**Hand-over note: solar plant operator, site visit**

The customer runs solar plants on roofs and open ground, and washes them by hand with poles. They want a radio-controlled tracked robot that drives over the panels and washes them with clean water and scrubbing. They will run the fleet and repair it themselves, so whatever wears must be changeable on site with hand tools. We should plan for 200 machines a year.

What they need:

- A washed strip of at least 1.0 m per pass, at 35 m/min or more.
- Eight hours of work on one charge.
- Work on wet glass tilted up to 20 degrees, and across gaps of 150 mm between panel tables.
- Average pressure under the tracks below 5.4 kPa, the load for which their modules are tested.
- Overall width below 1.45 m, because it is carried crosswise along the service lanes.
- Two people lift it onto the panels with the batteries out: 45 kg at most in that state.
- Site water is regulated to 10 bar, and they allow 10 litres a minute. Their hoses are 11 mm outside and end in an M12 x 1 female nut with a face seal. The hose drags with up to 30 N and must not get under the tracks when the robot turns.
- A safety rope from behind, with a pull of 1,000 N.
- It must stop by itself at the edge of a panel, and when the radio link is lost.
- Electrics to IP65. Full sun at 40 °C, with cold water on hot metal.

On our side, we have the usual workshop of a cleaning-machine builder, with machining, welding, sheet work, printing and assembly. Our regular suppliers cover castings, forgings, mouldings, rubber, extrusions, springs, coatings and electronics.

**Design reasoning**

**Weight, gaps and wet glass**

I start with the weight, because grip, glass load and gap crossing all depend on it. I allow 47 kg with batteries, of which two packs take 15. On 20 degrees the slope pulls with 47 × 9.81 × sin 20° = 158 N. The hose adds 30 N. The brush at its rated 5.1 N m, 57 mm above the glass, adds at most 89 N. That makes 277 N, or 9.3 N m on each track at a pitch radius of 67 mm.

Average pressure sets the belt width. With 490 mm between axles and two belts of 110 mm, 461 N gives 4.3 kPa. Belts of 80 mm would give 5.9 kPa, over the limit.

For the gap, the centre of mass must lie more than 150 mm behind the front axle. The washing head hangs in front and the gearmotors sit at the front axle, so the batteries go to the rear. My weight table then puts the centre about 180 mm back. This also decides the scrubber. Two 500 mm discs would cover a metre, but they would move an 8.5 kg head some 175 mm further forward than a 150 mm roller does. That costs 32 mm of balance and leaves 148 mm, so I take the roller.

**Running gear that a fitter can open**

Each track has a T10 belt on two 42-tooth pulleys. One turn moves 420 mm, so 100 rpm gives 42 m/min. A 200 W brushless motor with a 30:1 right-angle gearbox gives 0.64 × 30 × 0.7 = 13.4 N m rated and 26 peak, against the 9.3 needed. A spring-applied brake on each motor holds the robot when power or radio fails. Where it carries torque, the 303 shaft is thinnest in the gearbox. If only the 11 mm circle beside the keyseat counts, the peak torque gives 16 × 26,000 / (π × 11³) = 100 MPa. Annealed 303 yields in shear at about 118; fatigue at the keyseat has still to be worked out. A 6003 bearing at the body wall and a 6001 in the side plate support the pulley on both sides.

The pulleys are acetal, turned and hobbed from bar, since 800 a year do not repay a mould with teeth and dishes. A middle rib on the belt keeps it on the pulleys when the robot skids round. To fit a belt, the rib must lift over both pulleys, which takes π × 4 = 12.6 mm of idler travel. The inner plate's fork gives 14 mm once the side plate is off.

Between the pulleys the lower strand needs support, or the weight goes to its two ends. Each side has one fixed roller and two on sprung bell cranks, which rise about 8 mm before they meet rubber buffers. The springs give 6.2 N/mm and pull with 36 N at rest.

A sprung idler would hold the belt tension even, but it would also yield when the robot drives forward, as the pulling strand then runs round the idler. I set the idler with rigid screws, so the tension rises in the sun and must be set with the machine wet and cool. From 20 to 70 °C the acetal alone stretches the belt by π × 134 × 0.00011 × 50 = 2.3 mm. What that puts on shafts and bearings has to be worked out from the belt's stiffness before release; if it is too much, the pulleys must be aluminium, with thinner webs, as in their present shape the four would gain nearly 4 kg.

The rods, rockers and rollers are built on a 5 mm inner plate on the bench. It is screwed to the body from outside, into closed nuts, so a repair to rollers or springs does not open the sealed space.

**A sealed box for 200 a year**

The body is laser-cut and bent 5052 sheet, 3 mm with 4 mm side walls, TIG-welded and powder-coated. A moulded hull would need large tools, and would conduct the drivers' heat poorly. The box is 280 mm wide. Two 25.9 V, 58 Ah packs drop through a hatch opening of 421 × 228 mm. They hold 3.0 kWh; 80% of that at a mean of 300 W lasts eight hours. The hatch closes on foam over a welded coaming, and two drains let out condensation.

Drivers, fuses, contactor and control board sit on one aluminium tray, which is wired on the bench. Its leads have loops, so the tray can be drawn back under the hatch with its plugs in.

**A brush more than twice as wide as the body**

Ten bought segments of 116 mm make 1,160 mm of bristles. They slide on a 25 × 25 × 2 mm tube. A load of 100 N spread along it bows it by about 2 mm and tilts its ends by 0.3 degrees, so the bearings are self-aligning 2201s. The right one locates the brush and the left one floats.

A motor on the end of the brush would be simplest. But coupled outside the arm, so that it comes off without the brush, its 182 mm of body and 38 mm of shaft would bring the width to 633 + 622 + 220 = 1,475 mm. So the motor lies behind the beam and drives through an AT5 belt, 1:1, with 5.1 N m at 300 rpm. At 100 N on the glass and a friction of 0.5, the brush needs 2.9 N m.

The beam is a 20 × 40 mm slotted profile, which holds blocks, handles, hood and the silicone squeegee without special machining. Two bent brackets carry it on M8 clamp bolts. A plunger in a curved slot limits the travel from 3 degrees down to 11 up. That moves the brush by 37 mm and follows 8 mm of bristle wear.

Six fan nozzles sit in a rail inside the hood. A 1 mm orifice at 10 bar passes water at 45 m/s; six of them, with a flow factor of 0.7, give about 9 litres a minute.

To change bristles, the fitter lifts off the hood, takes out two screws of the left arm and one in the stub shaft, and slides the segments off. No press fit is parted and the belt keeps its tension.

**Keeping the hose off the tracks**

The farthest corner of the tracks lies 576 mm from the swivel, so the arm reaches 658 mm. At 30 N on the tip, two plain bushes 36 mm apart carry 30 × 658 / 36 = 548 N each, or 3.4 MPa on the smaller one. The water runs down the hollow stainless spindle and leaves between two O-rings. A plug-in tube takes it on to the hood. The arm must be swung aside before the hatch opens.

Two sockets on the front wall take brush power and sensor signals to the head. They are coded differently, so they cannot be swapped. Both cables leave their plugs in free bows, which take up the head's travel.

**Assembly**

The body is welded, leak-tested and coated first. Then come the gearmotors, drive cartridges, running gear, belts and side plates, followed by tray, batteries, hatch and swivel. The head is built separately and bolted on last.

**Check against the note**

- Strip: met, 1,160 mm. Speed: met, 42 m/min at rated motor speed, unless heat slows the drives (see below).
- Eight hours: not shown yet. The 300 W is a guess and leaves nothing in hand, so the mean draw must be worked out from drag, slope and losses, and then measured; if it is higher, the packs must grow.
- Slope: torque is met, even at 57 kg with the ballast: (191 + 30 + 89) / 2 × 0.067 = 10.4 N m on each track. Grip is to be tested: standing needs a friction of 0.36, and climbing with hose and brush dragging as above needs at least 0.64, more as the brush takes weight off the tracks, and turning there needs more still. This is the main risk. So uphill the brush turns the other way and pushes, which leaves (158 + 30) / (461 × cos 20°) = 0.43, or up to 188 / (433 − 100) = 0.56 if the bristles carry 100 N and hardly push; how it washes that way is to be tested.
- Gap of 150 mm: on the level, about 30 mm in hand by estimate. Missed nose down on 20 degrees: there the centre of mass, some 80 mm up, shifts forward by 80 × tan 20° = 29 mm and uses that up; to be tested there first. So the centre must come about 30 mm further back. The packs would have to move 94 mm for that and have only 45 behind them, so it takes about 4 kg of ballast at the rear wall. In steel that is half a litre. Two plain blocks beside the drain, below the stop button and the rear sensor's lead, come to (37 × 36 + 30 × 59) × 123 mm³ = 0.38 litre at most, so a place for the last kilogram has to be worked out. The edge sensors also take a gap for an edge, so the control has a deliberate override, which ends in a stop if no glass follows within about 150 mm.
- Pressure: on average 4.3 kPa, or 4.8 if the robot comes out at 53 kg, and 5.2 with the ballast on top. That is only 4% below the limit on a guessed weight, so the robot must be weighed before I call it met. The peaks under the rollers are to be tested.
- Width: met, 1,289 mm from squeegee lip to guard screws.
- Lifting weight: 32 to 38 kg by estimate, and 36 to 42 with the ballast; to be weighed. With handles on the head alone, a lifter at the rear would have to hold the body itself. So each side plate has one too, about 440 mm behind the head's, and the two people lift from left and right. Without the packs the centre of mass lies (47 × 180 - 15 × 362) / 32 = 95 mm behind the front axle, between the handles.
- Water: about 9 litres a minute by calculation; to be measured.
- Hose: its M12 x 1 nut fits the elbow on top of the swivel. Keeping it off the tracks is met in turns while the hose is taut. Reversing onto slack hose can still run over it. So one of the two people who lift the robot would have to tend the hose, and keep drawing it in by hand while the robot turns or reverses. The customer has yet to be asked for that; then it belongs in the operating manual.
- Rope: a 50 mm backing plate spreads the pull over the 3 mm rear wall; to be proof-tested at 1,000 N.
- Edge stop: the front sensor looks down about 370 mm ahead of the front axle. From 0.7 m/s downhill with a friction of 0.5, braking takes 0.2 m, plus reaction time; to be tested, as is the stop on radio loss. The rear sensor looks down only 120 mm behind the rear axle, so backwards the robot must drive more slowly, and square to the edge. The control allows it 0.3 m/s there: braking then takes 36 mm, and the other 84 leave 0.28 s to react. Missed backwards at a slanting edge, which one track can reach before the sensor in the middle sees it. That takes a sensor behind each track; brackets that clear the pull screws, the leads' way through the rear wall and their plugs on the board have to be worked out.
- IP65: to be tested, also with cold water on the hot body, which breathes through a membrane vent.
- Heat: missed by estimate. The body has no fan, and the drives slow down once the front pack reaches 50 °C. In air of 40 °C its 0.6 m² of skin then sheds some 0.6 × 10 × 10 = 60 W, but sun of 1,000 W/m² alone leaves about 120 W in the black and yellow top. It needs a sunshade, and wash water led past the floor to take the motors' heat; both have to be worked out, then tested.
- Wear parts with hand tools: met for bristles, squeegee and track belts. Bearings, bushes and shaft seals are pressed in, and with common tools the fitter could only swap the complete unit. So a hand-screwed puller and press for these seats go with the fleet. The tightest seat, a 2201 on its stub with 0.01 mm, is under some 44 MPa and holds with 0.15 × 44 × π × 12 × 14 = 3,500 N; an M10 screw turned with 10 N m pushes with 10 / (0.2 × 0.010) = 5,000 N. Met with this kit by force; its reach at each seat is to be tested.

The model below still lacks the ballast, the sunshade and cooling, and the sensors behind the tracks; all must be in before it is released.

design.py (build123d, millimetres) builds the pieces and their assembly, and ends with product, the parts list, where each made piece names the folder of its shop programs. Its other words: bodies: what moves as one, the first standing still; joins: how the copies of a body hold; joints: a tree, each at 0 in the pose drawn; after: joints that move first; holds_by: the pair that keeps a setting, or hand, or load; flexible: thin and springy; stops: copies that meet at the end of a range; couples: gears, screws, belts and cables; rolls: how it runs on the floor; springs: their two ends; cables: drawn only; order: each copy with the way it comes from, and how far; show: about six seconds of the product at work; along: threaded on before the wire is fixed; in_place: wound, tied or threaded where it sits; yearly: how many are made in a year; spec: the ratings, loads, sizes and flows of such a product; drives: what moves each axis; tools: tool points with their payload. Part 1 of 4:

FILE: design.py
"""Tracked solar panel washing robot. x points to the rear, the drive axle stands over the origin."""
import math

from build123d import *


SIDES = (-1, 1)  # left, right
LEAD = 0.5  # lead-in chamfer on shafts and bores
EDGE = 0.3  # cut edges that a hand meets are broken so far
PITCH = {3: 0.5, 4: 0.7, 5: 0.8, 6: 1, 8: 1.25}  # ISO 261 coarse threads
CLEAR = {3: 3.4, 4: 4.5, 5: 5.5, 6: 6.6, 8: 9}  # ISO 273 medium holes
CLINCH = {3: (4.2, 6.3, 1.5), 4: (5.4, 7.9, 2), 6: (8.7, 11, 4)}  # self-clinching nuts: hole, body, height
SUNK = {4: 8.96, 5: 11.2}  # heads of ISO 10642 screws
BEARING = {6001: (12, 17.1, 28, 8), 6003: (17, 22.8, 35, 10), 6900: (10, 13.8, 22, 6), 2201: (12, 17.5, 32, 14)}  # bore, split, outside, width
ACETAL_GRIP = 0.09  # interference of seats in acetal
ACETAL_PLAY = 0.25  # behind each outer ring, as a warm roller or idler grows longer than its axle
BUSH_GRIP, BUSH_OPEN = 0.05, 0.1  # polymer bushes come so far over size outside and inside; pressing closes their bores to E10
SPRUNG_SEAT = 37  # bore for a tolerance ring round a 6003; its waves give 0.4, the acetal outgrows the steel by 0.2 at 70 C
CORD, CORD_GAP = 2, 1.5  # O-rings, and the rebate that squeezes one on the side wall

# Body
HALF, FRONT, REAR, DECK, NOSE = 140, -66, 578, 155, 34
BOTTOM = 22
SKIN, WALL, THIN, TRIM = 3, 4, 1.5, 2  # sheet gauges; inside bend radii equal them unless another is given
INSIDE, FLOOR = HALF - WALL, BOTTOM + SKIN
HATCH_X, HATCH_L, HATCH_W, HATCH_H, HATCH_TOP = 323.5, 437, 244, 15, 176
COAMING_L, COAMING_W, COAMING_H = 425, 232, 14
GASKET_W, GASKET_T = 10, 8  # soft closed-cell EPDM, squeezed to 5.5
TAB_L, TAB_W, TAB_TOP, LATCH_X = 16, 70, HATCH_TOP - 2 * THIN, 568
WING_R, WING_T, WING_LAND, WING_RISE = 22, 7, 4, 5.2
HINGE_X, HINGE_Y, HINGE_Z, HINGE_OPEN = 97, 84, 168, 96.7
HINGE_FEET = [(HINGE_X - 12, s * HINGE_Y + k * 16) for s in SIDES for k in SIDES]
HINGE_LEAVES = [s * HINGE_Y + k * 6 for s in SIDES for k in SIDES]
SOCKET_Y, SOCKET_Z, SOCKET_D = 32, 101, 24
SWITCH_AT, METER_AT, STOP_AT, EYE_AT, VENT_AT = (-100, 122), (92, 125), (-62, 72), (62, 60), (108, 60)  # y, z on the rear wall
SWITCH_CUT, METER_CUT, STOP_D, VENT_D, DOME_STEM = (22, 30), (46, 24), 16, 12, 20
EYE_PLATE, EYE_PLATE_T = 50, 10
REAR_SENSOR_Z = 105
GLAND_D, GLAND_BORE, GLAND_L, GLAND_SEAL = 16, 11, 22, (13, 9, 19)  # its seal's diameter, start and end
DRAIN_D, DRAINS = 12, [(-40, 0), (553, 0)]  # on a slope, one end of the floor or the other is lowest
PANEL_THREAD_L = 8  # of gland and drain

# Tracks. Stations across the robot are counted outward from the side wall's outer face.
T10, TEETH, CENTRES, BELT_W = 10, 42, 490, 110  # ISO 17396 T10 belt, 140 teeth
BELT_BACK, TREAD_T, TREAD_LUG, SPLICE_X = 2, 4, 2, 262
PULLEY_D = TEETH * T10 / math.pi - 1.85
AXLE_Z = PULLEY_D / 2 + BELT_BACK + TREAD_T
HOB_MODULE, HOB_SHIFT, PRESSURE_ANGLE, TOOTH_PLAY = 3, 0.7, 20, 0.4  # the grooves that take the T10 tooth come from a stock hob
TRACK_MID, PLATE_AT, PLATE_T = 64, 123, 6
RIB_W, RIB_H, RIB_GROOVE_W, RIB_GROOVE_D = 6, 4, 6.6, 121  # K6 guide rib
DISH_D, DISH_DEPTH, DISH_R, HUB_D, HUB_W = 112, 32, 3, 47, 80
LIGHT_D, LIGHT_R, LIGHT_ANGLE = 20, 37, 65
PLATE_NOSE, PLATE_TAIL, PLATE_NECK, PLATE_WAIST = 27, 530, 24, 42
FRAME_X, SPACER_DX, SPACER_DZ, PIVOT_DX, ANCHOR_DX, ANCHOR_DZ = 249, 159, 29, 129, 62, 32
SPACERS = [(FRAME_X + i * SPACER_DX, k * SPACER_DZ) for i in SIDES for k in SIDES]
PIVOTS = [(FRAME_X + i * PIVOT_DX, 0) for i in SIDES]
ANCHORS = [(FRAME_X + i * ANCHOR_DX, ANCHOR_DZ) for i in SIDES]
ROLLER_D, ROLLER_W, ROLLER_TYRE, ROLLER_WAIST = 68, 86, 22, 30
ROLLER_DZ = ROLLER_D / 2 + T10 / 4 - PULLEY_D / 2
MID_ROLLER = (236, ROLLER_DZ)
WINDOW_X, WINDOW_L, WINDOW_Z = 245, 122, (-9, 19)
PLATE_SEAT, KEEPERS = BEARING[6001][2] + 0.02, [(-18, 0), (18, 0)]  # the plate slides over its bearing, which stays on the shaft
SLOT_W, SLOT_X = 12.3, (CENTRES - 10, CENTRES + 4)
CAP_D, CAP_H = 18, 13
LUG_T, LUG_W, LUG_H, LUG_DZ = 10, 25, 14, 8.5
PLATE_LUG_X, PLATE_PUSH_L = 466, 30
INNER_T, INNER_NOSE, INNER_TAIL, INNER_WINDOW = 5, 50, REAR + 1, (230, 38)
MOUNTS = [(68, -30), *[(286, k * 30) for k in SIDES], *[(505, k * 15) for k in SIDES]]  # screws from the inner plate into the body
IDLER_SLACK = 14  # forward travel with the side plate off; lifting the rib over both pulleys takes pi x RIB_H = 12.6
PULL_AT, PULL_L, BLIND_NUT_H = 4, 100, 10
ROD_D, ROD_TAP, SPACER_D, ROCKER_W, CHEEK_T = 10, 14, 12, 90, 4
CRANK, EAR, HORN, CHEEK_W, CHEEK_BOSS, BUFFER_D, BUFFER_T = (42, ROLLER_DZ), (14, 41), 59, 18, 24, 28, 6
SPRING_AT, SPRING_D, SPRING_WIRE, SPRING_COILS, HOOK_SEAT = 88, 13, 2, 17, 7  # 6.2 N/mm: 36 N at rest, 85 N on the buffer
SPRING_SPAN = math.hypot(PIVOT_DX - ANCHOR_DX - EAR[0], EAR[1] - ANCHOR_DZ)
SPRING_FREE, SPRING_L = 57, SPRING_SPAN + HOOK_SEAT + SPRING_WIRE  # from hook to hook on the wire's centre; it is fitted at 62.8
ANCHOR_R = math.hypot(PIVOT_DX - ANCHOR_DX, ANCHOR_DZ)
ROCKER_LIFT = math.degrees(math.asin(ANCHOR_DZ / ANCHOR_R) - math.acos((HORN ** 2 + ANCHOR_R ** 2 - ((CHEEK_W + BUFFER_D) / 2) ** 2) / (2 * HORN * ANCHOR_R)))
GEAR_SPIGOT, GEAR_PCD, GEAR_W, GEAR_OFFSET = 55, 65, 63, 30  # size 030 gearbox face
GEAR_SCREWS = [(i * GEAR_PCD / 8 ** 0.5, k * GEAR_PCD / 8 ** 0.5) for i in SIDES for k in SIDES]
GEAR_TAP, HOUSING_RING, HOUSING_D, HOUSING_FLANGE, HOUSING_SEAT, HOUSING_SEAL = 11, 78, 84, 6, -1, 10
GEAR_GAP = 0.5  # the drive shaft's shoulder, like the housing's spigot, stands clear of the gearbox, so that the screws clamp the wall
WALL_BORE = GEAR_SPIGOT + 0.03  # one machined hole centres both gearbox and housing

# Brush head, about the middle of its beam
BEAM_X, BEAM_Z, HEAD_TILT = -161, 66, 6
HEAD_SINK, HEAD_LIFT = 3, 11  # new bristles go from 26 into the glass to 11 clear of it, so the head follows 8 of wear
BEAM_T, BEAM_H, BEAM_HALF, BEAM_SLOT = 20, 40, 612, 10  # 20 x 40 profile, slot 6
BRUSH_X, BRUSH_D, BRUSH_HUB, SEGMENT_L, SEGMENTS = -90, 150, 42, 116, 10
CORE, CORE_WALL, CORE_PLAY, PLUG_L = 25, 2, 0.5, 35  # it bows 2.2 mm for 100 N
IDLE_PLUG_L, STUB_SCREW_L, STUB_SCREW_SEAT = 25, 70, (9, 5)  # counterbore for the M5 screw that holds the idle stub
CORE_NUT_D, CORE_NUT_AT = 16, 34  # from the core's left end
CUSHION_T = 4
CORE_HALF = SEGMENT_L * SEGMENTS / 2 + CUSHION_T
ARM_T, ARM_TOP, ARM_BOSS, ARM_LIP, END_TAB_X = 10, 4, 20, 28, -60
BRUSH_SEAT, BRUSH_SEAT_DEPTH = BEARING[2201][2] - 0.02, 8.5  # self-aligning bearings follow the core's bow
IDLE_SEAT, IDLE_SEAT_DEPTH = BEARING[2201][2] + 0.02, BRUSH_SEAT_DEPTH + 0.5  # the left arm slides off its bearing, which floats in it
BRUSH_RACE = BEAM_HALF + BRUSH_SEAT_DEPTH - BEARING[2201][3]
HOOD_FRONT, HOOD_LIP, HOOD_TOP = -177, 40, 89
HOOD = [(HOOD_FRONT, HOOD_LIP), (HOOD_FRONT, HOOD_TOP), (-70, HOOD_TOP), (-36, 73), (-20, 48),
        (-9, BEAM_H / 2 + THIN), (BEAM_T / 2, BEAM_H / 2 + THIN)]
HOOD_SCREWS = [s * y for s in SIDES for y in (120, 360, 595)]
HOOD_NOTCH = (26, 48)
HOOD_GROMMET, GROMMET_Y = 14, 601  # the sensors' leads enter beyond the ends of the brush; a socket passes beside a lead
FRONT_GROMMET, FRONT_SLOT = 8, 4  # the front sensor's lead is laid in from the hood's lip
LEAD_D, M8_NUT, M8_BODY, M8_THREAD, M8_SOCKET_L, M8_PLUG_L = 3, 10, 9, 6, 32, 24  # sensor leads and their IEC 61076-2-104 M8 connectors
CLIP_H, FRONT_JOINT_AT, REAR_JOINT_AT = 7, (-190, 49), (440, 132)  # y, z in the hood's front wall; x, z on the right wall
END_SENSOR_AT, SPARE_SCREW_AT = (-150, 46), (-19, 13)
END_SENSOR_TILT = HEAD_TILT - (HEAD_LIFT - HEAD_SINK) / 2  # plumb in the middle of the head's travel
RAIL_X, RAIL_Z, RAIL_T, RAIL_H, RAIL_BORE, RAIL_HALF = -161, 66, 22, 18, 6, 550
RAIL_SCREWS = [s * y for s in SIDES for y in (258, 276, 518)]
NOZZLES = [s * y for s in SIDES for y in (95, 285, 475)]  # fans of 95 degrees, 210 wide on the glass, end with the bristles
NOZZLE_TILT = 12  # the fans pass in front of the bristles
TOP_HOLDER_X, FRONT_HOLDERS = -80, (-60, -330, -430, -530)
LEADS_X, BEAM_HOLDERS = -1, (-540, -440, -290, -190, 440, 540)
HOLDER_X, MOTOR_HOLDERS = 1.5, (190, 290)
SPLITTER, SPLITTER_Y = (14, 36, 12), -152  # 120 of free cable between it and the plug take up the head's travel
SIGNAL_BOW, SIGNAL_ENTRY = (-8, -62, 33), (HOLDER_X, SPLITTER_Y + SPLITTER[1] / 2, 30)  # the head's sensor cable bends on 4 diameters or more
MOTOR_BOW = (-9, 60, 33)  # the brush motor's cable bends on 3 diameters or more, and stays off the hood when the head is lifted
SENSOR_Z, SENSOR_L, SENSOR_W, SENSOR_UP, SENSOR_DY, SENSOR_DZ, SENSOR_LEAD = 69.5, 54, 66, 17, 27, 10.5, -17
SENSOR_SCREWS = [(x, s * 16) for x in (11, 45) for s in SIDES]
BLOCK_Y, BLOCK_W, BLOCK_BASE, BLOCK_STEM, BLOCK_L, BLOCK_H, BLOCK_DY = 138, 56, 7, 12, 62, 36, 18
BLOCK_SCREWS = [(i * BLOCK_DY, k * BEAM_SLOT) for i in SIDES for k in SIDES]
HEAD_PIVOT, PLUNGER_AT, PLUNGER_PIN = (62, 0), (38, -8), 5
BRACKET_Y, BRACKET_W, BRACKET_SCREW_Y, BRACKET_SCREW_Z = BLOCK_Y - BLOCK_STEM / 2, 35, 108, (81, 106)
BRACKET_WEB = [(0, 70), (0, 116), (-10, 116), (-66, 74), (-66, 48), (-26, 48), (-10, 70)]
HANDLE_Y, HANDLE_SPAN = 272, 120
TRACK_HANDLE = (326, -22)  # on each side plate, below its window and clear of the push screw
TRACK_HANDLE_FEET = [(TRACK_HANDLE[0] + k * HANDLE_SPAN / 2, TRACK_HANDLE[1]) for k in SIDES]
T5, T5_TEETH, T5_CENTRES, T5_W, T5_AT = 5, 22, 140, 16, 18  # AT5 belt, 78 teeth
T5_D = T5_TEETH * T5 / math.pi - 1.22
MOTOR_PILOT, MOTOR_PCD, MOTOR_PLAY = 26, 45, 3
MOTOR_SCREWS = [(T5_CENTRES + i * MOTOR_PCD / 2, k * MOTOR_PCD / 2) for i, k in ((-1, 0), (0, 1), (1, 0), (0, -1))]  # clear of the belt's strands
MOTOR_PAD, T5_FLANGE = 30, 38
GUARD_L, GUARD_W, GUARD_H, GUARD_GAP, GUARD_POSTS = 192, 47, 30, 3.5, [(45, -9), (100, 0)]
SQUEEGEE_BEVEL = 22
SQUEEGEE_LIP = (7.5, -51.6)  # as extruded, it reaches 4.4 below the glass at working height, and presses with about 12 N a metre
SQUEEGEE_LEAN, SQUEEGEE_NECK = 12, 3

# Hose swivel, heights from the pedestal's top
SWIVEL_X, PEDESTAL_L, PEDESTAL_W, PEDESTAL_H, PEDESTAL_FOOT, PEDESTAL_WINDOW = 47, 70, 80, 72, 19, 40
PEDESTAL_FEET = [(i * 20, s * 52) for i in SIDES for s in SIDES]
BOOM, BOOM_WALL, BOOM_L, BOOM_Z, BOOM_ANGLE = 25, 2, 658, 3, -22.6
BOOM_SLOT_X, BOOM_SLOT_W = (88, 228), 18
SWIVEL_D, SWIVEL_TOP, SPINDLE_COLLAR, ELBOW, COUPLER_Z = 28, 40, 24, 22, -23
PORT, HUB_PORT, PORT_PITCH, WATER_BORE, CROSS_BORE = 12, 10, 1, 7, 4  # fine threads of hose end and fittings
UPPER_BUSH, LOWER_BUSH, BUSH_L, HUB_BORE = (20, 23), (16, 18), 10, 18  # bore, outside
BARREL_D, BARREL_L, BARREL_NECK, BARREL_FLANGE, BARREL_FLANGE_T, BARREL_PCD = 36, 46, 28, 50, 6, 42
BARREL_SCREWS = [(i * BARREL_PCD / 8 ** 0.5, k * BARREL_PCD / 8 ** 0.5) for i in SIDES for k in SIDES]
SWIVEL_SEALS, SEAL_GAP = [(17, -13.5), (13, -33)], 0.3  # bore and height of the O-rings; the barrel's lands stand clear of the spindle
PORT_FLAT, PORT_FLAT_W = 2, 18  # depth and height of the coupler's seat, which comes out 16.5 wide
COUPLER_X = PORT_FLAT - BARREL_D / 2
PORT_CORD, PORT_GROOVE = 1.5, (13.8, 1.15)  # the O-ring in the coupler's shoulder is squeezed 23%
BACKING, BACKING_T = 66, 4

# Batteries and electrics
BATTERY, BATTERY_X, BATTERY_GAP, BATTERY_PLAY, PAN_LIP = (160, 210, 118), 362, 16, 0.8, 24
PAN_FLARE = (16, 28, 4)  # where it starts and ends, and how far it leans out
PAN_L, PAN_W = 2 * BATTERY[0] + BATTERY_GAP + 2 * (TRIM + BATTERY_PLAY), BATTERY[1] + 2 * (TRIM + BATTERY_PLAY)
BATTERY_BOLTS, BATTERY_BOLT_L, DIVIDER_T = [(0, s * 32) for s in SIDES], 140, 10
MAT_SQUEEZE = 0.3  # the bar clamps the packs on their rubber mats
BATTERY_Z = FLOOR + 2 * TRIM - MAT_SQUEEZE
BATTERY_TOP = BATTERY_Z + BATTERY[2]
BATTERY_PORT = (-50, -78)
TRAY_X, TRAY_W, TRAY_H, TRAY_FOOT = (-58, 186), 128, 18, 18
TRAY_TOP = FLOOR + TRAY_H
TRAY_FEET = [(x, s * 74) for x in (-48, 170) for s in SIDES]
DRIVERS, DRIVER_SPAN = [(0, -39), (0, 0), (0, 39)], 100
DRIVER_PLUG_X, DRIVER_SUPPLY_X, DRIVER_SIGNAL_X, DRIVER_PLUG_H = -10, 14, 32, 14
FUSE_AT, BUS_AT, CONTACTOR_AT, GEAR_SPAN = (160, -38), (160, 0), (160, 38), 40
TRAY_SCREWS = ([(x + k * DRIVER_SPAN / 2, y) for x, y in DRIVERS for k in SIDES]
               + [(x + k * GEAR_SPAN / 2, y) for x, y in (CONTACTOR_AT, FUSE_AT, BUS_AT) for k in SIDES])
BOARD_X, BOARD_L, BOARD_W, BOARD_T, BOARD_POST = 95, 72, 112, 1.6, 10
BOARD_Z = TRAY_TOP - TRIM + BOARD_POST
BOARD_HOLES = [(i * 31, k * 51) for i in SIDES for k in SIDES]
PLUGS = {"left driver": (-30, -33), "head sensors": (-30, -11), "brush driver": (-30, 11), "right driver": (-30, 33),
         "supply": (30, -38), "stop": (30, -24), "coil": (30, 0), "meter": (30, 23), "rear sensor": (30, 37),
         "left brake": (14, -50), "right brake": (14, 50), "receiver": (-12, 50), "lamp": (16, 30), "thermistor": (30, -12)}
RECEIVER_AT = (230, 128)

LOW = (Align.CENTER, Align.CENTER, Align.MIN)
HIGH = (Align.CENTER, Align.CENTER, Align.MAX)
CUT = Mode.SUBTRACT


# ---------------------------------------------------------------- sketches and cutters

def outline(points, radii=0, plane=Plane.XY):
    """A polygon with one radius, or a radius for each corner."""
    radii = radii if isinstance(radii, list) else [radii] * len(points)
    with BuildSketch() as sketch:
        with BuildLine():
            Polyline(*points, close=True)
        make_face()
        for point, radius in zip(points, radii):
            if radius:
                fillet(sketch.vertices().sort_by_distance((*point, 0))[0], radius)
    face = sketch.face()
    return plane * (face if face.normal_at().Z > 0 else -face)


def beside(line, gap):
    """The polyline that runs gap to the right of the given one."""
    ways = [(Vector(*b) - Vector(*a)).normalized() for a, b in zip(line, line[1:])]
    rights = [Vector(way.Y, -way.X) for way in ways]
    moved = [Vector(*p) + (a + b) * (gap / (1 + a.dot(b))) for p, a, b in zip(line, rights[:1] + rights, rights + rights[-1:])]
    return [(p.X, p.Y) for p in moved]


def bent(line, gauge, plane=Plane.XZ, radius=None):
    """The section of bent sheet whose metal lies to the right of the line."""
    radius = radius or gauge
    turns_right = [(b[0] - a[0]) * (c[1] - b[1]) < (b[1] - a[1]) * (c[0] - b[0]) for a, b, c in zip(line, line[1:], line[2:])]
    near = [0, *(radius + gauge * right for right in turns_right), 0]
    far = [0, *(radius + gauge * (not right) for right in turns_right), 0]
    return outline(line + beside(line, gauge)[::-1], near + far[::-1], plane)


def stepped(start, *steps, bore=False, lead=LEAD):
    """The (radius, z) line of a shaft or bore from its (diameter, end) steps, with lead-ins and broken edges."""
    way, line = (-1 if bore else 1), []
    for k, (d, end) in enumerate(steps):
        r = d / 2
        before = lead if k == 0 else 0.3 * (way * (d - steps[k - 1][0]) > 1)
        after = lead if k == len(steps) - 1 else 0.3 * (way * (d - steps[k + 1][0]) > 1)
        line += [(r - way * before, start), (r, start + before)] if before else [(r, start)]
        line += [(r, end - after), (r - way * after, end)] if after else [(r, end)]
        start = end
    return line


def turned(outside, inside=None):
    """Half the section of a round piece, to revolve about z."""
    inside = inside or [(0, outside[0][1]), (0, outside[-1][1])]
    return outline(outside + inside[::-1], plane=Plane.XZ)


def ring(outer, inner, z0, z1):
    """Half the section of a plain ring or groove."""
    return turned([(outer / 2, z0), (outer / 2, z1)], [(inner / 2, z0), (inner / 2, z1)])


def tap_drill(d, pitch=None):
    return round(d - (pitch or PITCH[d]), 1)


def drill_depth(d, depth, pitch=None):
    return depth + 2 * (pitch or PITCH[d])


def tapped(d, depth, pitch=None):
    """A blind tapped hole that enters at the origin and runs down z."""
    core, deep = tap_drill(d, pitch) / 2, drill_depth(d, depth, pitch)
    with BuildPart() as hole:
        revolve(outline([(0, 0), (d / 2, 0), (d / 2, -depth), (core, -depth), (core, -deep), (0, -deep - 0.6 * core)], plane=Plane.XZ), Axis.Z)
    return hole.part


def at(x, y, z, way=(0, 0, 1)):
    """A place whose z axis points the given way."""
    return Location(Plane((x, y, z), x_dir=(0, 1, 0) if abs(way[0]) > 0.5 else (1, 0, 0), z_dir=way))


UP, DOWN, AHEAD, ASTERN = (0, 0, 1), (0, 0, -1), (-1, 0, 0), (1, 0, 0)
HEAD = Location((BEAM_X, 0, BEAM_Z), (0, -HEAD_TILT, 0))
SWIVEL = Location((SWIVEL_X, 0, DECK + PEDESTAL_H))
BOOM_PLACE = SWIVEL * Rot(0, 0, BOOM_ANGLE)


def placed(place, *point):
    return tuple((place * Pos(*point)).position)


def hood_inlet(s):
    """The middle of the hood's lowest rear facet, near one end; z points outward, x runs to the rear."""
    (x0, z0), (x1, z1) = HOOD[4:6]
    return Location(Plane(((x0 + x1) / 2, s * GROMMET_Y, (z0 + z1) / 2), x_dir=(x1 - x0, 0, z1 - z0), z_dir=(z0 - z1, 0, x1 - x0)))


HOOD_INLETS = [hood_inlet(s) for s in SIDES]


def cut_edges(sheet, gauge):
    """Where the skins of a bent sheet meet its narrow, flat, cut faces."""
    edges = [edge for face in sheet.faces().filter_by(GeomType.PLANE) if 2 * face.area < gauge * face.outer_wire().length for edge in face.edges()]
    return [edge for edge in edges if edges.count(edge) == 1]


def pan(length, width, height, gauge):
    """A sheet pan with its floor on z = 0; the long flanges reach into the corners."""
    a, b = length / 2, width / 2
    with BuildPart() as part:
        extrude(bent([(a, height), (a, 0), (-a, 0), (-a, height)], gauge), b - 2 * gauge, both=True)
        extrude(bent([(b, height), (b, 0), (-b, 0), (-b, height)], gauge, Plane.YZ), a - 2 * gauge, both=True)
        with Locations(*[(0, s * (b - gauge / 2), 2 * gauge + 0.5) for s in SIDES]):
            Box(length - 2 * gauge, gauge, height - 2 * gauge - 0.5, align=LOW)
    return part.part


# ---------------------------------------------------------------- body

def make_floor():
    with BuildPart() as part:
        extrude(bent([(REAR, DECK - SKIN), (REAR, BOTTOM), (FRONT + SKIN, BOTTOM)], SKIN), INSIDE, both=True)
        with BuildSketch(Plane.XY.offset(BOTTOM)):
            with Locations(*TRAY_FEET):
                Circle(CLEAR[4] / 2)
            with Locations(*[(BATTERY_X, y) for _, y in BATTERY_BOLTS]):
                Circle(CLEAR[6] / 2)
            with Locations(*DRAINS):
                Circle((DRAIN_D + 0.3) / 2)
        extrude(amount=SKIN, mode=CUT)
        with BuildSketch(Plane.YZ.offset(REAR)):
            for place, cut in ((SWITCH_AT, SWITCH_CUT), (METER_AT, METER_CUT)):
                with Locations(place):
                    Rectangle(*cut)
            for place, d in ((STOP_AT, STOP_D + 0.3), (VENT_AT, VENT_D + 0.3), (EYE_AT, CLEAR[8]), ((0, REAR_SENSOR_Z + SENSOR_LEAD), GLAND_D + 0.3)):
                with Locations(place):
                    Circle(d / 2)
            with Locations(*[(s * SENSOR_DY, REAR_SENSOR_Z + SENSOR_DZ) for s in SIDES]):
                Circle(CLINCH[4][0] / 2)
        extrude(amount=-SKIN, mode=CUT)
    return part.part


def make_deck(edge=EDGE):
    with BuildPart() as part:
        extrude(bent([(FRONT, BOTTOM), (FRONT, DECK - NOSE), (FRONT + NOSE, DECK), (REAR, DECK)], SKIN), INSIDE, both=True)
        if edge:
            chamfer(cut_edges(part, SKIN), edge)
        with BuildSketch(Plane.XY.offset(DECK)):
            with Locations((HATCH_X, 0)):
                RectangleRounded(COAMING_L - 2 * TRIM, COAMING_W - 2 * TRIM, TRIM)
            with Locations(*HINGE_FEET, *[(SWIVEL_X + x, y) for x, y in PEDESTAL_FEET], (LATCH_X, 0)):
                Circle(CLINCH[4][0] / 2)
        extrude(amount=-SKIN, mode=CUT)
        if edge:
            underside = part.faces().filter_by(Plane.XY).sort_by(Axis.Z)[-2]
            chamfer(underside.inner_wires().sort_by(SortBy.LENGTH)[-1].edges(), edge)
        with BuildSketch(Plane.YZ.offset(FRONT)):
            with Locations(*[(s * SOCKET_Y, SOCKET_Z) for s in SIDES]):
                Circle((SOCKET_D + 0.4) / 2)
            with Locations(*[(s * BRACKET_SCREW_Y, z) for s in SIDES for z in BRACKET_SCREW_Z]):
                Circle(CLINCH[6][0] / 2)
        extrude(amount=SKIN, mode=CUT)
    return part.part


def make_side_wall():
    low, high = BOTTOM - AXLE_Z, DECK - AXLE_Z
    with BuildPart() as part:
        extrude(outline([(FRONT, low), (REAR, low), (REAR, high), (FRONT + NOSE, high), (FRONT, high - NOSE)],
                        [0, 2 * SKIN, 0, 2 * SKIN, 2 * SKIN]), WALL)
        with BuildSketch():
            Circle(WALL_BORE / 2)
            with Locations(*GEAR_SCREWS):
                Circle(CLEAR[6] / 2)
            with Locations(*MOUNTS):
                Circle(CLINCH[6][0] / 2)
        extrude(amount=WALL, mode=CUT)
    return part.part


def make_coaming():
    """Two of these fence the hatch opening against water. They are welded tight to each other and all round to the deck,
    and both corner seams are dressed flush for the gasket"""
    a, b = COAMING_L / 2, COAMING_W / 2
    with BuildPart() as part:
        extrude(bent([(a, -b), (-a, -b), (-a, b - TRIM)], TRIM, Plane.XY), COAMING_H)
    return part.part


def make_hatch():
    """Origin on the top face. Its flanges run unbroken, and carry the latch's pull to the corners."""
    a = HATCH_L / 2
    with BuildPart() as part:
        add(pan(HATCH_L, HATCH_W, HATCH_H, THIN), rotation=(180, 0, 0))
        Cylinder((DOME_STEM + 0.5) / 2, THIN, align=HIGH, mode=CUT)
        with Locations(*[at(-a, y, HINGE_Z - HATCH_TOP, ASTERN) for y in HINGE_LEAVES]):
            Cylinder(CLEAR[3] / 2, THIN, align=LOW, mode=CUT)
    return part.part


def make_hatch_tab():
    """Welded to the hatch's rear flange, for the fingers and the latch"""
    with BuildPart() as part:
        extrude(outline([(0, -TAB_W / 2), (TAB_L, -TAB_W / 2), (TAB_L, TAB_W / 2), (0, TAB_W / 2)], [0, 12, 12, 0]), SKIN)
    return part.part


def make_hatch_gasket():
    with BuildPart() as part:
        with BuildSketch():
            RectangleRounded(COAMING_L + 4, COAMING_W + 4, 3)
            RectangleRounded(COAMING_L + 4 - 2 * GASKET_W, COAMING_W + 4 - 2 * GASKET_W, 3, mode=CUT)
        extrude(amount=GASKET_T)
    return part.part


def make_eye_plate():
    """The rope eye's nut; it spreads the pull over the rear wall"""
    with BuildPart() as part:
        with BuildSketch():
            RectangleRounded(EYE_PLATE, EYE_PLATE, 6)
            Circle(8 / 2, mode=CUT)
        extrude(amount=EYE_PLATE_T)
    return part.part


def make_battery_pan():
    """Its long sides flare, and lead the packs in."""
    a, b, (knee, top, lean) = PAN_L / 2, PAN_W / 2, PAN_FLARE
    with BuildPart() as part:
        extrude(bent([(a, PAN_LIP), (a, 0), (-a, 0), (-a, PAN_LIP)], TRIM), b - 2 * TRIM, both=True)
        extrude(bent([(b + lean, top), (b, knee), (b, 0), (-b, 0), (-b, knee), (-b - lean, top)], TRIM, Plane.YZ), a - 2 * TRIM, both=True)
        with Locations(*BATTERY_BOLTS):
            Hole(CLEAR[6] / 2)
    return part.part


def make_battery_mat():
    with BuildPart() as part:
        with BuildSketch():
            RectangleRounded(BATTERY[0] - 2 * TRIM, BATTERY[1] - 2 * TRIM, 5)
        extrude(amount=TRIM)
    return part.part


def make_battery_divider():
    with BuildPart() as part:
        with BuildSketch():
            RectangleRounded(BATTERY_GAP - 2 * BATTERY_PLAY, BATTERY[1] - 20, 3)
            with Locations(*BATTERY_BOLTS):
                Circle(CLEAR[6] / 2, mode=CUT)
        extrude(amount=DIVIDER_T)
    return part.part


def make_battery_bar():
    with BuildPart() as part:
        with BuildSketch():
            RectangleRounded(60, 100, 8)
            with Locations(*BATTERY_BOLTS):
                Circle(CLEAR[6] / 2, mode=CUT)
        extrude(amount=SKIN)
    return part.part


def make_tray():
    """Carries drivers, board and switchgear clear of the floor, and leads their heat into it."""
    b, foot = TRAY_W / 2, TRAY_W / 2 + TRAY_FOOT
    with BuildPart() as part:
        extrude(bent([(-foot, TRIM), (-b, TRIM), (-b, TRAY_H), (b, TRAY_H), (b, TRIM), (foot, TRIM)], TRIM, Plane.YZ.offset(TRAY_X[0])), TRAY_X[1] - TRAY_X[0])
        with BuildSketch():
            with Locations(*TRAY_FEET, *TRAY_SCREWS):
                Circle(CLINCH[4][0] / 2)
            with Locations(*[(BOARD_X + x, y) for x, y in BOARD_HOLES]):
                Circle(CLINCH[3][0] / 2)
        extrude(amount=TRAY_H, mode=CUT)
    return part.part


def make_control_board():
    with BuildPart() as part:
        with BuildSketch():
            Rectangle(BOARD_L, BOARD_W)
            with Locations(*BOARD_HOLES):
                Circle(3.2 / 2, mode=CUT)
        extrude(amount=BOARD_T)
    return part.part


def make_sensor_bracket():
    with BuildPart() as part:
        extrude(bent([(SENSOR_L, 0), (0, 0), (0, SENSOR_UP)], SKIN), SENSOR_W / 2, both=True)
        fillet(part.edges().filter_by(Axis.Z).group_by(Axis.X)[-1], 8)
        with Locations(*SENSOR_SCREWS):
            Hole(CLEAR[3] / 2)
        with Locations(*[at(0, s * SENSOR_DY, SENSOR_DZ, ASTERN) for s in SIDES]):
            Cylinder(CLEAR[4] / 2, SKIN, align=LOW, mode=CUT)
    return part.part


# ---------------------------------------------------------------- tracks

def make_side_plate():
    x0, x1 = FRAME_X - SPACER_DX, FRAME_X + SPACER_DX
    upper = [(-PLATE_NOSE, PLATE_NECK), (x0 - 30, PLATE_NECK), (x0 - 6, PLATE_WAIST), (x1 + 8, PLATE_WAIST), (x1 + 30, PLATE_NECK), (PLATE_TAIL, PLATE_NECK)]
    radii = [22, 20, 16, 16, 20, 18]
    a, b = WINDOW_X - WINDOW_L / 2, WINDOW_X + WINDOW_L / 2
    with BuildPart() as part:
        extrude(outline(upper + [(x, -z) for x, z in upper[::-1]], radii + radii[::-1]), PLATE_T)
        extrude(outline([(a, WINDOW_Z[0]), (b, WINDOW_Z[0]), (b, WINDOW_Z[1]), (a, WINDOW_Z[1])], [5, 16, 5, 16]), PLATE_T, mode=CUT)
        with BuildSketch():
            Circle(PLATE_SEAT / 2)
            for places, d in ((KEEPERS + TRACK_HANDLE_FEET, 5), (SPACERS + [MID_ROLLER], CLEAR[5]), (PIVOTS, 6), (ANCHORS, 8), ([(PLATE_LUG_X, k * LUG_DZ) for k in SIDES], CLEAR[4])):
                with Locations(*places):
                    Circle(d / 2)
            with Locations((sum(SLOT_X) / 2, 0)):
                SlotCenterToCenter(SLOT_X[1] - SLOT_X[0], SLOT_W)
        extrude(amount=PLATE_T, mode=CUT)
    return part.part


def both_ways(places):
    return sorted({(x, k * z) for x, z in places for k in SIDES})


ROD_HOLES = both_ways(SPACERS + PIVOTS + ANCHORS + [MID_ROLLER])


def make_inner_plate():
    """Carries a track's rods, and is screwed to the body from outside. Its eye centres on the drive housing, and its fork
    guides the idler axle and the pull screw. Turned over, it serves the other side"""
    x1 = FRAME_X + SPACER_DX
    upper = [(0, PLATE_WAIST), (x1 + 8, PLATE_WAIST), (x1 + 30, PLATE_NECK), (INNER_TAIL, PLATE_NECK)]
    radii = [0, 16, 20, 6]
    with BuildPart() as part:
        with BuildSketch():
            add(outline(upper + [(x, -z) for x, z in upper[::-1]], radii + radii[::-1]))
            Circle(INNER_NOSE)
            Circle((HOUSING_D + 0.3) / 2, mode=CUT)
            with Locations((FRAME_X, 0)):
                RectangleRounded(*INNER_WINDOW, 12, mode=CUT)
            with Locations(((CENTRES - IDLER_SLACK + SLOT_X[1]) / 2, 0)):
                SlotCenterToCenter(SLOT_X[1] - CENTRES + IDLER_SLACK, SLOT_W, mode=CUT)
            with Locations((INNER_TAIL, 0)):
                Rectangle(2 * (INNER_TAIL - CENTRES), CLEAR[5], mode=CUT)
            with Locations(*both_ways(MOUNTS)):
                Circle(CLEAR[6] / 2, mode=CUT)
        extrude(amount=INNER_T)
        with Locations(*[at(x, z, 0, DOWN) for x, z in ROD_HOLES]):
            CounterSinkHole(CLEAR[5] / 2, SUNK[5] / 2, counter_sink_angle=90)
    return part.part


def pulley_grooves():
    """The tooth spaces of a track pulley; a tooth stands on +x."""
    pitch_r, alpha = TEETH * HOB_MODULE / 2, math.radians(PRESSURE_ANGLE)
    space, flank = HOB_MODULE * (math.pi / 2 - 2 * HOB_SHIFT * math.tan(alpha)) + TOOTH_PLAY, []
    for r in (pitch_r + (HOB_SHIFT - 1.25) * HOB_MODULE, PULLEY_D / 2 + 0.2):
        roll = math.acos(pitch_r * math.cos(alpha) / r)
        half = space / 2 / pitch_r - (math.tan(alpha) - alpha) + (math.tan(roll) - roll)
        flank.append((r * math.cos(half), r * math.sin(half)))
    with BuildSketch() as sketch:
        with PolarLocations(0, TEETH, start_angle=180 / TEETH):
            add(outline(flank + [(x, -y) for x, y in flank[::-1]]))
    return sketch.sketch


PULLEY_OUTSIDE = stepped(-BELT_W / 2, (PULLEY_D, BELT_W / 2))
DRIVE_BORE, DRIVE_KEY, DRIVE_KEYWAY = 20, (6, 70), 12.8  # DIN 6885 key
SEAT = HUB_W / 2 - BEARING[6003][3]
DRIVE_PULLEY_BORE = stepped(-HUB_W / 2, (DRIVE_BORE, HUB_W / 2), bore=True)
IDLER_SEAT = SPRUNG_SEAT - ACETAL_GRIP
IDLER_PULLEY_BORE = stepped(-HUB_W / 2, (IDLER_SEAT, ACETAL_PLAY - SEAT), (29, SEAT - ACETAL_PLAY), (IDLER_SEAT, HUB_W / 2), bore=True)


def pulley(bore):
    """A dished, toothed pulley with the groove for the belt's guide rib."""
    face, web = BELT_W / 2, BELT_W / 2 - DISH_DEPTH
    dish = [(0, face), (0, HUB_W / 2), (HUB_D / 2, HUB_W / 2), (HUB_D / 2, web), (DISH_D / 2, web), (DISH_D / 2, face)]
    with BuildPart() as part:
        revolve(turned(PULLEY_OUTSIDE), Axis.Z)
        for s in SIDES:
            revolve(outline([(r, s * z) for r, z in dish], [0, 0, 0, DISH_R, DISH_R, 0], Plane.XZ), Axis.Z, mode=CUT)
        revolve(turned(bore), Axis.Z, mode=CUT)
        revolve(ring(PULLEY_D + 2, RIB_GROOVE_D, -RIB_GROOVE_W / 2, RIB_GROOVE_W / 2), Axis.Z, mode=CUT)
        with PolarLocations(LIGHT_R, 4, start_angle=LIGHT_ANGLE):
            Hole(LIGHT_D / 2)
        extrude(pulley_grooves(), face, both=True, mode=CUT)
    return part.part


def make_drive_pulley():
    with BuildPart() as part:
        add(pulley(DRIVE_PULLEY_BORE))
        Box(DRIVE_KEYWAY, DRIVE_KEY[0], HUB_W, align=(Align.MIN, Align.CENTER, Align.CENTER), mode=CUT)
    return part.part


def make_idler_pulley():
    return pulley(IDLER_PULLEY_BORE)


HUB_IN, HUB_OUT = TRACK_MID - HUB_W / 2, TRACK_MID + HUB_W / 2
PLATE_OUT = PLATE_AT + PLATE_T
HOUSING_OUTSIDE = stepped(HOUSING_SEAT, (GEAR_SPIGOT, 0), (HOUSING_RING, CORD_GAP), (HOUSING_D, HOUSING_FLANGE), (44, HOUSING_SEAL + 7), lead=EDGE)
HOUSING_BORE = stepped(HOUSING_SEAT, (34.99, HOUSING_SEAT + 10), (28, HOUSING_SEAL), (30, HOUSING_SEAL + 7), bore=True)


def make_drive_housing():
    """Holds the inner bearing and the lip seal; an O-ring round its flange seals on the wall"""
    with BuildPart() as part:
        revolve(turned(HOUSING_OUTSIDE, HOUSING_BORE), Axis.Z)
        with Locations(*GEAR_SCREWS):
            Hole(CLEAR[6] / 2)
    return part.part


DRIVE_SHAFT = stepped(-62, (13.97, GEAR_GAP - WALL), (17.01, HOUSING_SEAT + 10), (19.97, HUB_IN - 2), (25, HUB_IN), (19.97, HUB_OUT + 5),
                      (16, PLATE_OUT - 8), (12.01, PLATE_OUT))
DRIVE_SHAFT_GROOVE = (19, HUB_OUT, 1.3)  # DIN 471 20: diameter, start, width
GEAR_KEY = (5, 40)
DRIVE_KEYSEATS = [(GEAR_KEY, 4, -35), (DRIVE_KEY, 6.5, TRACK_MID)]  # key, radius of the seat's floor, middle


def keyseat(key, floor, middle):
    """The outline of a key on the floor of its seat, which faces +x."""
    return Plane.YZ.offset(floor) * Pos(0, middle) * SlotOverall(key[1], key[0], rotation=90, mode=Mode.PRIVATE)


def groove(d, start, width, outer=60):
    return ring(outer, d, start, start + width)


def make_drive_shaft():
    seats = [keyseat(*seat) for seat in DRIVE_KEYSEATS]
    with BuildPart() as part:
        revolve(turned(DRIVE_SHAFT), Axis.Z)
        revolve(groove(*DRIVE_SHAFT_GROOVE), Axis.Z, mode=CUT)
        for seat in seats:
            extrude(seat, 6, mode=CUT)
    return part.part


def rod(line, thread=5, depth=ROD_TAP, ends=SIDES, grooves=()):
    """A turned rod, tapped at its lower (-1) and upper (1) end."""
    with BuildPart() as part:
        revolve(turned(line), Axis.Z)
        with Locations(*[at(0, 0, line[-1 if end > 0 else 0][1], (0, 0, end)) for end in ends]):
            add(tapped(thread, depth), mode=CUT)
        for sizes in grooves:
            revolve(groove(*sizes), Axis.Z, mode=CUT)
    return part.part


IDLER_AXLE = stepped(0.3, (12, 2 * PULL_AT), (17.01, TRACK_MID - SEAT), (21, TRACK_MID + SEAT), (17.01, PLATE_AT), (12, PLATE_OUT - 0.5))
IDLER_GROOVES = [(16.2, HUB_IN - 1.1, 1.1), (16.2, HUB_OUT, 1.1)]  # DIN 471 17
SPACER = stepped(INNER_T, (SPACER_D, PLATE_AT))
RACE = ROLLER_W / 2 - BEARING[6900][3]
ROLLER_AXLE = stepped(-ROCKER_W / 2, (10.01, -RACE), (13, RACE), (10.01, ROCKER_W / 2))
MID_AXLE = stepped(INNER_T, (10.01, TRACK_MID - RACE), (13, TRACK_MID + RACE), (10.01, PLATE_AT))
MID_GROOVES = [(9.6, TRACK_MID - ROLLER_W / 2 - 1.1, 1.1), (9.6, TRACK_MID + ROLLER_W / 2, 1.1)]  # DIN 471 10
COLLAR_D, COLLAR_BORE, COLLAR_L = 13, 10.2, (ROCKER_W - ROLLER_W) / 2 - 0.1
PIVOT_SHAFT = stepped(INNER_T, (9.95, TRACK_MID - ROCKER_W / 2 + 1.1), (14, TRACK_MID + ROCKER_W / 2 - 1.1), (9.95, PLATE_AT), (5.7, PLATE_OUT))
SPRING_PIN = stepped(-ROCKER_W / 2, (ROD_D, ROCKER_W / 2))
SPRING_PIN_GROOVE = (HOOK_SEAT, SPRING_AT - TRACK_MID - 1.25, 2.5)
SPRING_ANCHOR = stepped(INNER_T, (ROD_D, PLATE_AT), (7.6, PLATE_AT + 2))
SPRING_ANCHOR_GROOVE = (HOOK_SEAT, SPRING_AT - 1.25, 2.5)


def make_idler_axle():
    """The cap clamps its outer end; the pull screw runs through its inner end."""
    with BuildPart() as part:
        add(rod(IDLER_AXLE, 6, ends=[1], grooves=IDLER_GROOVES))
        with Locations(at(0, 0, PULL_AT, ASTERN)):
            Hole(5 / 2)
    return part.part


def make_spacer():
    return rod(SPACER)


def make_roller_axle():
    return rod(ROLLER_AXLE)


def make_middle_axle():
    return rod(MID_AXLE, grooves=MID_GROOVES)


def make_roller_collar():
    """Keeps a roller's bearing on its shoulder, against the rocker's cheek"""
    return plain_ring(COLLAR_D, COLLAR_BORE, COLLAR_L)


def make_pivot_shaft():
    return rod(PIVOT_SHAFT, ends=[-1])


def make_spring_pin():
    return rod(SPRING_PIN, grooves=[SPRING_PIN_GROOVE])


def make_spring_anchor():
    return rod(SPRING_ANCHOR, ends=[-1], grooves=[SPRING_ANCHOR_GROOVE])


CAP_OUTSIDE = stepped(0, (CAP_D, CAP_H))
CAP_SEAT = 7
CAP_BORE = [(CLEAR[6] / 2, 0), (CLEAR[6] / 2, CAP_SEAT), (5.5, CAP_SEAT), (5.5, CAP_H)]


def make_axle_cap():
    """Clamps the outer end of the idler axle in its slot; the push screw bears on it."""
    with BuildPart() as part:
        revolve(turned(CAP_OUTSIDE, CAP_BORE), Axis.Z)
    return part.part


LUG_TAP = 9.5


def make_tension_lug():
    with BuildPart() as part:
        Box(LUG_T, LUG_W, LUG_H, align=LOW)
        with Locations(at(0, 0, LUG_H / 2, ASTERN)):
            Hole(6 / 2)
        with Locations(*[at(0, k * LUG_DZ, 0, DOWN) for k in SIDES]):
            add(tapped(4, LUG_TAP), mode=CUT)
    return part.part


ROLLER_OUTSIDE = stepped(-ROLLER_W / 2, (ROLLER_D, ROLLER_W / 2))
ROLLER_SEAT = BEARING[6900][2] - ACETAL_GRIP
ROLLER_BORE = stepped(-ROLLER_W / 2, (ROLLER_SEAT, ACETAL_PLAY - RACE), (18, RACE - ACETAL_PLAY), (ROLLER_SEAT, ROLLER_W / 2), bore=True)
ROLLER_GROOVE = (ROLLER_WAIST, ROLLER_TYRE - ROLLER_W / 2, ROLLER_W - 2 * ROLLER_TYRE)


def make_road_roller():
    """Its two tyres straddle the belt's guide rib."""
    with BuildPart() as part:
        revolve(turned(ROLLER_OUTSIDE, ROLLER_BORE), Axis.Z)
        revolve(groove(*ROLLER_GROOVE, ROLLER_D + 2), Axis.Z, mode=CUT)
    return part.part


BUSH_D = 12


def make_rocker_cheek():
    """A bell crank: roller arm, spring ear, and a horn that meets the buffer on the spring's anchor. All point away from the pulley."""
    with BuildPart() as part:
        with BuildSketch() as sketch:
            Circle(CHEEK_BOSS / 2)
            for tip in (CRANK, EAR, (HORN, 0)):
                SlotCenterPoint((tip[0] / 2, tip[1] / 2), tip, CHEEK_W)
            fillet([corner for corner in sketch.vertices() if Vector(corner).length < 2 * CHEEK_W], 6)
            Circle(BUSH_D / 2, mode=CUT)
            with Locations(CRANK, EAR):
                Circle(CLEAR[5] / 2, mode=CUT)
        extrude(amount=CHEEK_T)
    return part.part


def plain_ring(outer, inner, height):
    with BuildPart() as part:
        revolve(ring(outer, inner, 0, height), Axis.Z)
    return part.part


def make_buffer():
    return plain_ring(BUFFER_D, ROD_D + 0.1, BUFFER_T)


def make_rocker_spring():
    """Its hooks lie in the grooves of pin and anchor."""
    bore = SPRING_D - 2 * SPRING_WIRE
    with BuildPart() as part:
        revolve(ring(SPRING_D, bore, bore + 1, SPRING_L - bore - 1), Axis.Z)
        with BuildSketch(Plane.XZ):
            with Locations((0, SPRING_L / 2)):
                with GridLocations(1, SPRING_L - SPRING_D, 1, 2):
                    Circle(SPRING_D / 2)
                with GridLocations(1, SPRING_L - SPRING_D + SPRING_WIRE, 1, 2):
                    Circle(bore / 2, mode=CUT)
        extrude(amount=SPRING_WIRE / 2, both=True)
    return part.part


def along_belt(centres, radius, straight, round_end):
    """Places round a belt, y pointing outward: so many steps on each straight and on each end."""
    half = [Pos(centres * k / straight, radius) for k in range(straight)]
    half += [Pos(centres, 0) * Rot(0, 0, -180 * k / round_end) * Pos(0, radius) for k in range(round_end)]
    return half + [Pos(centres, 0) * Rot(0, 0, 180) * place for place in half]


def band(centres, outer_r, inner_r):
    with BuildSketch() as sketch:
        with Locations((centres / 2, 0)):
            SlotCenterToCenter(centres, 2 * outer_r)
            SlotCenterToCenter(centres, 2 * inner_r, mode=CUT)
    return sketch.sketch


def toothed_belt(pitch, teeth, centres, pulley_d, width, tip, back):
    """An endless ISO 17396 belt on two equal pulleys; tip is the width of a tooth's crest."""
    root = tip / 2 + pitch / 8
    tooth = [(-root, 0.1 * pitch), (-tip / 2, -pitch / 4), (tip / 2, -pitch / 4), (root, 0.1 * pitch)]
    with BuildPart() as part:
        with BuildSketch():
            add(band(centres, pulley_d / 2 + back, pulley_d / 2))
            with Locations(*along_belt(centres, pulley_d / 2, round(centres / pitch), teeth // 2)):
                add(outline(tooth))
        extrude(amount=width / 2, both=True)
    return part.part


def make_track_belt():
    with BuildPart() as part:
        add(toothed_belt(T10, TEETH, CENTRES, PULLEY_D, BELT_W, 3.5, BELT_BACK))
        extrude(band(CENTRES, PULLEY_D / 2 + 1, PULLEY_D / 2 - RIB_H), RIB_W / 2, both=True)
    return part.part

def make_track_tread():
    """The belt's rubber cover, spliced once across; its diamond grooves drain the water."""
    base, across, along, round_end, gap = AXLE_Z - TREAD_LUG, 12, 42, 36, 0.16
    a, b = CENTRES / along / 2, BELT_W / across / 2
    diamond = outline([(x * (1 - gap), z * (1 - gap)) for x, z in ((-a, 0), (0, -b), (a, 0), (0, b))], plane=Plane.ZX.rotated((0, 90, 0)))
    lug = extrude(Pos(0, -0.8) * diamond, TREAD_LUG + 0.8, dir=(0, 1, 0))
    cut_lug, splice = lug - Box(1, TREAD_LUG, BELT_W, align=(Align.CENTER, Align.MIN, Align.CENTER)), round(SPLICE_X / a)
    lugs = [(cut_lug if k == splice else lug).moved(place * Pos(0, -0.3 * (k % (2 * along + round_end) > 2 * along), b * z))
            for k, place in enumerate(along_belt(CENTRES, base, 2 * along, round_end)) for z in range(1 - across + k % 2, across, 2)]
    with BuildPart() as part:
        extrude(band(CENTRES, base, AXLE_Z - TREAD_T), BELT_W / 2, both=True)
        add(lugs)
    return part.part


# ---------------------------------------------------------------- brush head

def head_bracket():
    """The left bracket; its web has the head's pivot, and the slot that limits the head's travel."""
    pivot, pin = [Vector(*placed(HEAD, x, 0, z)[::2]) - Vector(FRONT, 0) for x, z in (HEAD_PIVOT, PLUNGER_AT)]
    reach, start = (pin - pivot).length, math.degrees(math.atan2((pin - pivot).Y, (pin - pivot).X))
    play = math.degrees(0.15 / reach)
    with BuildPart() as part:
        extrude(bent([(0, BRACKET_W), (0, 0), (BRACKET_WEB[3][0], 0)], WALL, Plane.XY, WALL + 1), BRACKET_WEB[1][1])
        extrude(outline(BRACKET_WEB, [0, 0, 0, 6, 6, 6, 0], Plane.XZ), -BRACKET_W, mode=Mode.INTERSECT)
        with BuildSketch(Plane.XZ):
            with Locations(pivot):
                Circle(8.3 / 2)
            with BuildLine(mode=Mode.PRIVATE) as travel:
                CenterArc(pivot, reach, start + HEAD_SINK - play, 2 * play - HEAD_SINK - HEAD_LIFT)
            SlotArc(travel.edge(), PLUNGER_PIN + 0.3)
        extrude(amount=-WALL, mode=CUT)
        with Locations(*[at(0, BRACKET_Y - BRACKET_SCREW_Y, z, AHEAD) for z in BRACKET_SCREW_Z]):
            Cylinder(CLEAR[6] / 2, WALL, align=LOW, mode=CUT)
    return part.part


def make_left_bracket():
    return head_bracket()


def make_right_bracket():
    with BuildPart() as part:
        add(mirror(head_bracket(), Plane.XZ, mode=Mode.PRIVATE))
    return part.part


BLOCK_SECTION = [(x, s * y) for s in SIDES for x, y in [(0, BLOCK_W / 2), (BLOCK_BASE, BLOCK_W / 2), (BLOCK_BASE, BLOCK_STEM / 2 + 1),
                 (BLOCK_BASE + 1, BLOCK_STEM / 2), (BLOCK_L - 1, BLOCK_STEM / 2), (BLOCK_L, BLOCK_STEM / 2 - 1)][::-s]]
BLOCK_PIVOT_D, PLUNGER_THREAD = 8.2, (10, 1)


def make_t_block():
    with BuildPart() as part:
        extrude(outline(BLOCK_SECTION), BLOCK_H / 2, both=True)
        with Locations(*[at(0, y, z, ASTERN) for y, z in BLOCK_SCREWS]):
            Hole(CLEAR[5] / 2)
        for (x, z), d in ((HEAD_PIVOT, BLOCK_PIVOT_D), (PLUNGER_AT, PLUNGER_THREAD[0])):
            with Locations(at(x - BEAM_T / 2, 0, z, (0, 1, 0))):
                Hole(d / 2)
    return part.part


def beam_section():
    """20 x 40 slotted profile with two screw ports."""
    slot = [(3.1, 0), (3.1, -1.8), (5.5, -1.8), (5.5, -3.4), (2.8, -6.1)]
    mouths = [Location((0, k * BEAM_H / 2), 90 - k * 90) for k in SIDES]
    mouths += [Location((i * BEAM_T / 2, k * BEAM_SLOT), -i * 90) for i in SIDES for k in SIDES]
    with BuildSketch() as sketch:
        RectangleRounded(BEAM_T, BEAM_H, 1.5)
        with Locations(*mouths):
            add(outline(slot + [(-x, y) for x, y in slot[::-1]]), mode=CUT)
        add(outline([(-8, -2.6), (-5.6, -2.6), (-2.2, -6), (2.2, -6), (5.6, -2.6), (8, -2.6), (8, 2.6), (5.6, 2.6), (2.2, 6), (-2.2, 6), (-5.6, 2.6), (-8, 2.6)]), mode=CUT)
        with GridLocations(1, 2 * BEAM_SLOT, 1, 2):
            Circle(tap_drill(5) / 2, mode=CUT)
    return sketch.sketch


BEAM_TAP = 14


def make_beam():
    with BuildPart() as part:
        extrude(beam_section(), BEAM_HALF, both=True)
        with Locations(*[at(0, k * BEAM_SLOT, s * BEAM_HALF, (0, 0, s)) for s in SIDES for k in SIDES]):
            Cylinder(5 / 2, BEAM_TAP, align=HIGH, mode=CUT)
    return part.part


def squeegee_section():
    """A T head for the beam's lower slot, a heel that bears on the beam, and a blade that sweeps back to the glass."""
    (x, z), n = SQUEEGEE_LIP, SQUEEGEE_NECK
    with BuildSketch() as sketch:
        with BuildLine():
            Polyline((-6, -16), (-10, -3), (-10, 0), (-n, 0), (-n, 2), (-5.2, 2), (-5.2, 3.3), (-2.7, 5.8), (2.7, 5.8), (5.2, 3.3), (5.2, 2),
                     (n, 2), (n, 0), (6, 0), (6, -3), (0, -16))
            ThreePointArc((0, -16), (0, -34), (x + 1, z + 1))
            Line((x + 1, z + 1), (x, z))
            ThreePointArc((x, z), (-3, -35), (-6, -16))
        make_face()
    return sketch.sketch


def make_squeegee():
    """Its ends are cut on a slant, so that the lip is longer than the back."""
    h = 60
    slant = h * math.tan(math.radians(SQUEEGEE_BEVEL))
    with BuildPart() as part:
        extrude(squeegee_section(), BEAM_HALF + slant, both=True)
        extrude(outline([(h, slant - BEAM_HALF), (h, BEAM_HALF - slant), (-h, BEAM_HALF + slant), (-h, -BEAM_HALF - slant)], plane=Plane.YZ),
                BEAM_T, both=True, mode=Mode.INTERSECT)
    return part.part


END_TAB_Y, END_TAB_TAP, ARM_HOLE = 5.5, 10, (-24, -10)


def end_arm(rear, radii, side, seat, depth):
    """An arm from the beam's end to the brush bearing. z = 0 lies on the beam, and z runs outward on the left, inward on the right."""
    h = BEAM_H / 2
    front = [(-BEAM_T / 2, h), (-BEAM_T / 2, ARM_TOP), (BRUSH_X + ARM_BOSS - 1, ARM_TOP), (BRUSH_X + ARM_BOSS - 1, h), (BRUSH_X - ARM_BOSS, h), (BRUSH_X - ARM_BOSS, -h)]
    with BuildPart() as part:
        extrude(outline(front + rear, [1, 1, 1, 3, 19, 19] + radii), -side * ARM_T)
        with Locations(*[(0, k * BEAM_SLOT) for k in SIDES]):
            Hole(CLEAR[5] / 2)
        with Locations((BRUSH_X, 0)):
            Hole(ARM_LIP / 2)
            Cylinder(seat / 2, 2 * depth, mode=CUT)
        with Locations(at(END_TAB_X, ARM_TOP, -side * END_TAB_Y, (0, 1, 0))):
            add(tapped(4, END_TAB_TAP), mode=CUT)
    return part.part


def make_bearing_arm():
    """It comes off by hand once its screws are out, and frees the idle stub and the squeegee."""
    with BuildPart() as part:
        add(end_arm([(BEAM_T / 2, -BEAM_H / 2), (BEAM_T / 2, BEAM_H / 2)], [1, 1], -1, IDLE_SEAT, IDLE_SEAT_DEPTH))
        with Locations(ARM_HOLE):
            Hole(2)
    return part.part


def make_drive_plate():
    """The right arm runs on behind the beam and carries the brush motor in slots."""
    with BuildPart() as part:
        add(end_arm([(12, -BEAM_H / 2), (18, -MOTOR_PAD), (82, -MOTOR_PAD), (82, MOTOR_PAD), (18, MOTOR_PAD), (12, BEAM_H / 2)], [4] * 6, 1,
                    BRUSH_SEAT, BRUSH_SEAT_DEPTH))
        with BuildSketch():
            with Locations((BRUSH_X, 0)):
                with Locations((T5_CENTRES, 0)):
                    SlotCenterToCenter(MOTOR_PLAY, MOTOR_PILOT + 0.2)
                with Locations(*MOTOR_SCREWS):
                    SlotCenterToCenter(MOTOR_PLAY, CLEAR[5])
                with Locations(*GUARD_POSTS):
                    Circle(4 / 2)
        extrude(amount=-ARM_T, mode=CUT)
    return part.part


def make_guard():
    """Origin on the outer face, over the middle of the belt; it stands clear of the motor's screws, and drains"""
    with BuildPart() as part:
        add(pan(GUARD_L, GUARD_W, GUARD_H + THIN - GUARD_GAP, THIN))
        with Locations(*[(x - T5_CENTRES / 2, y) for x, y in GUARD_POSTS]):
            Hole(CLEAR[4] / 2)
    return part.part
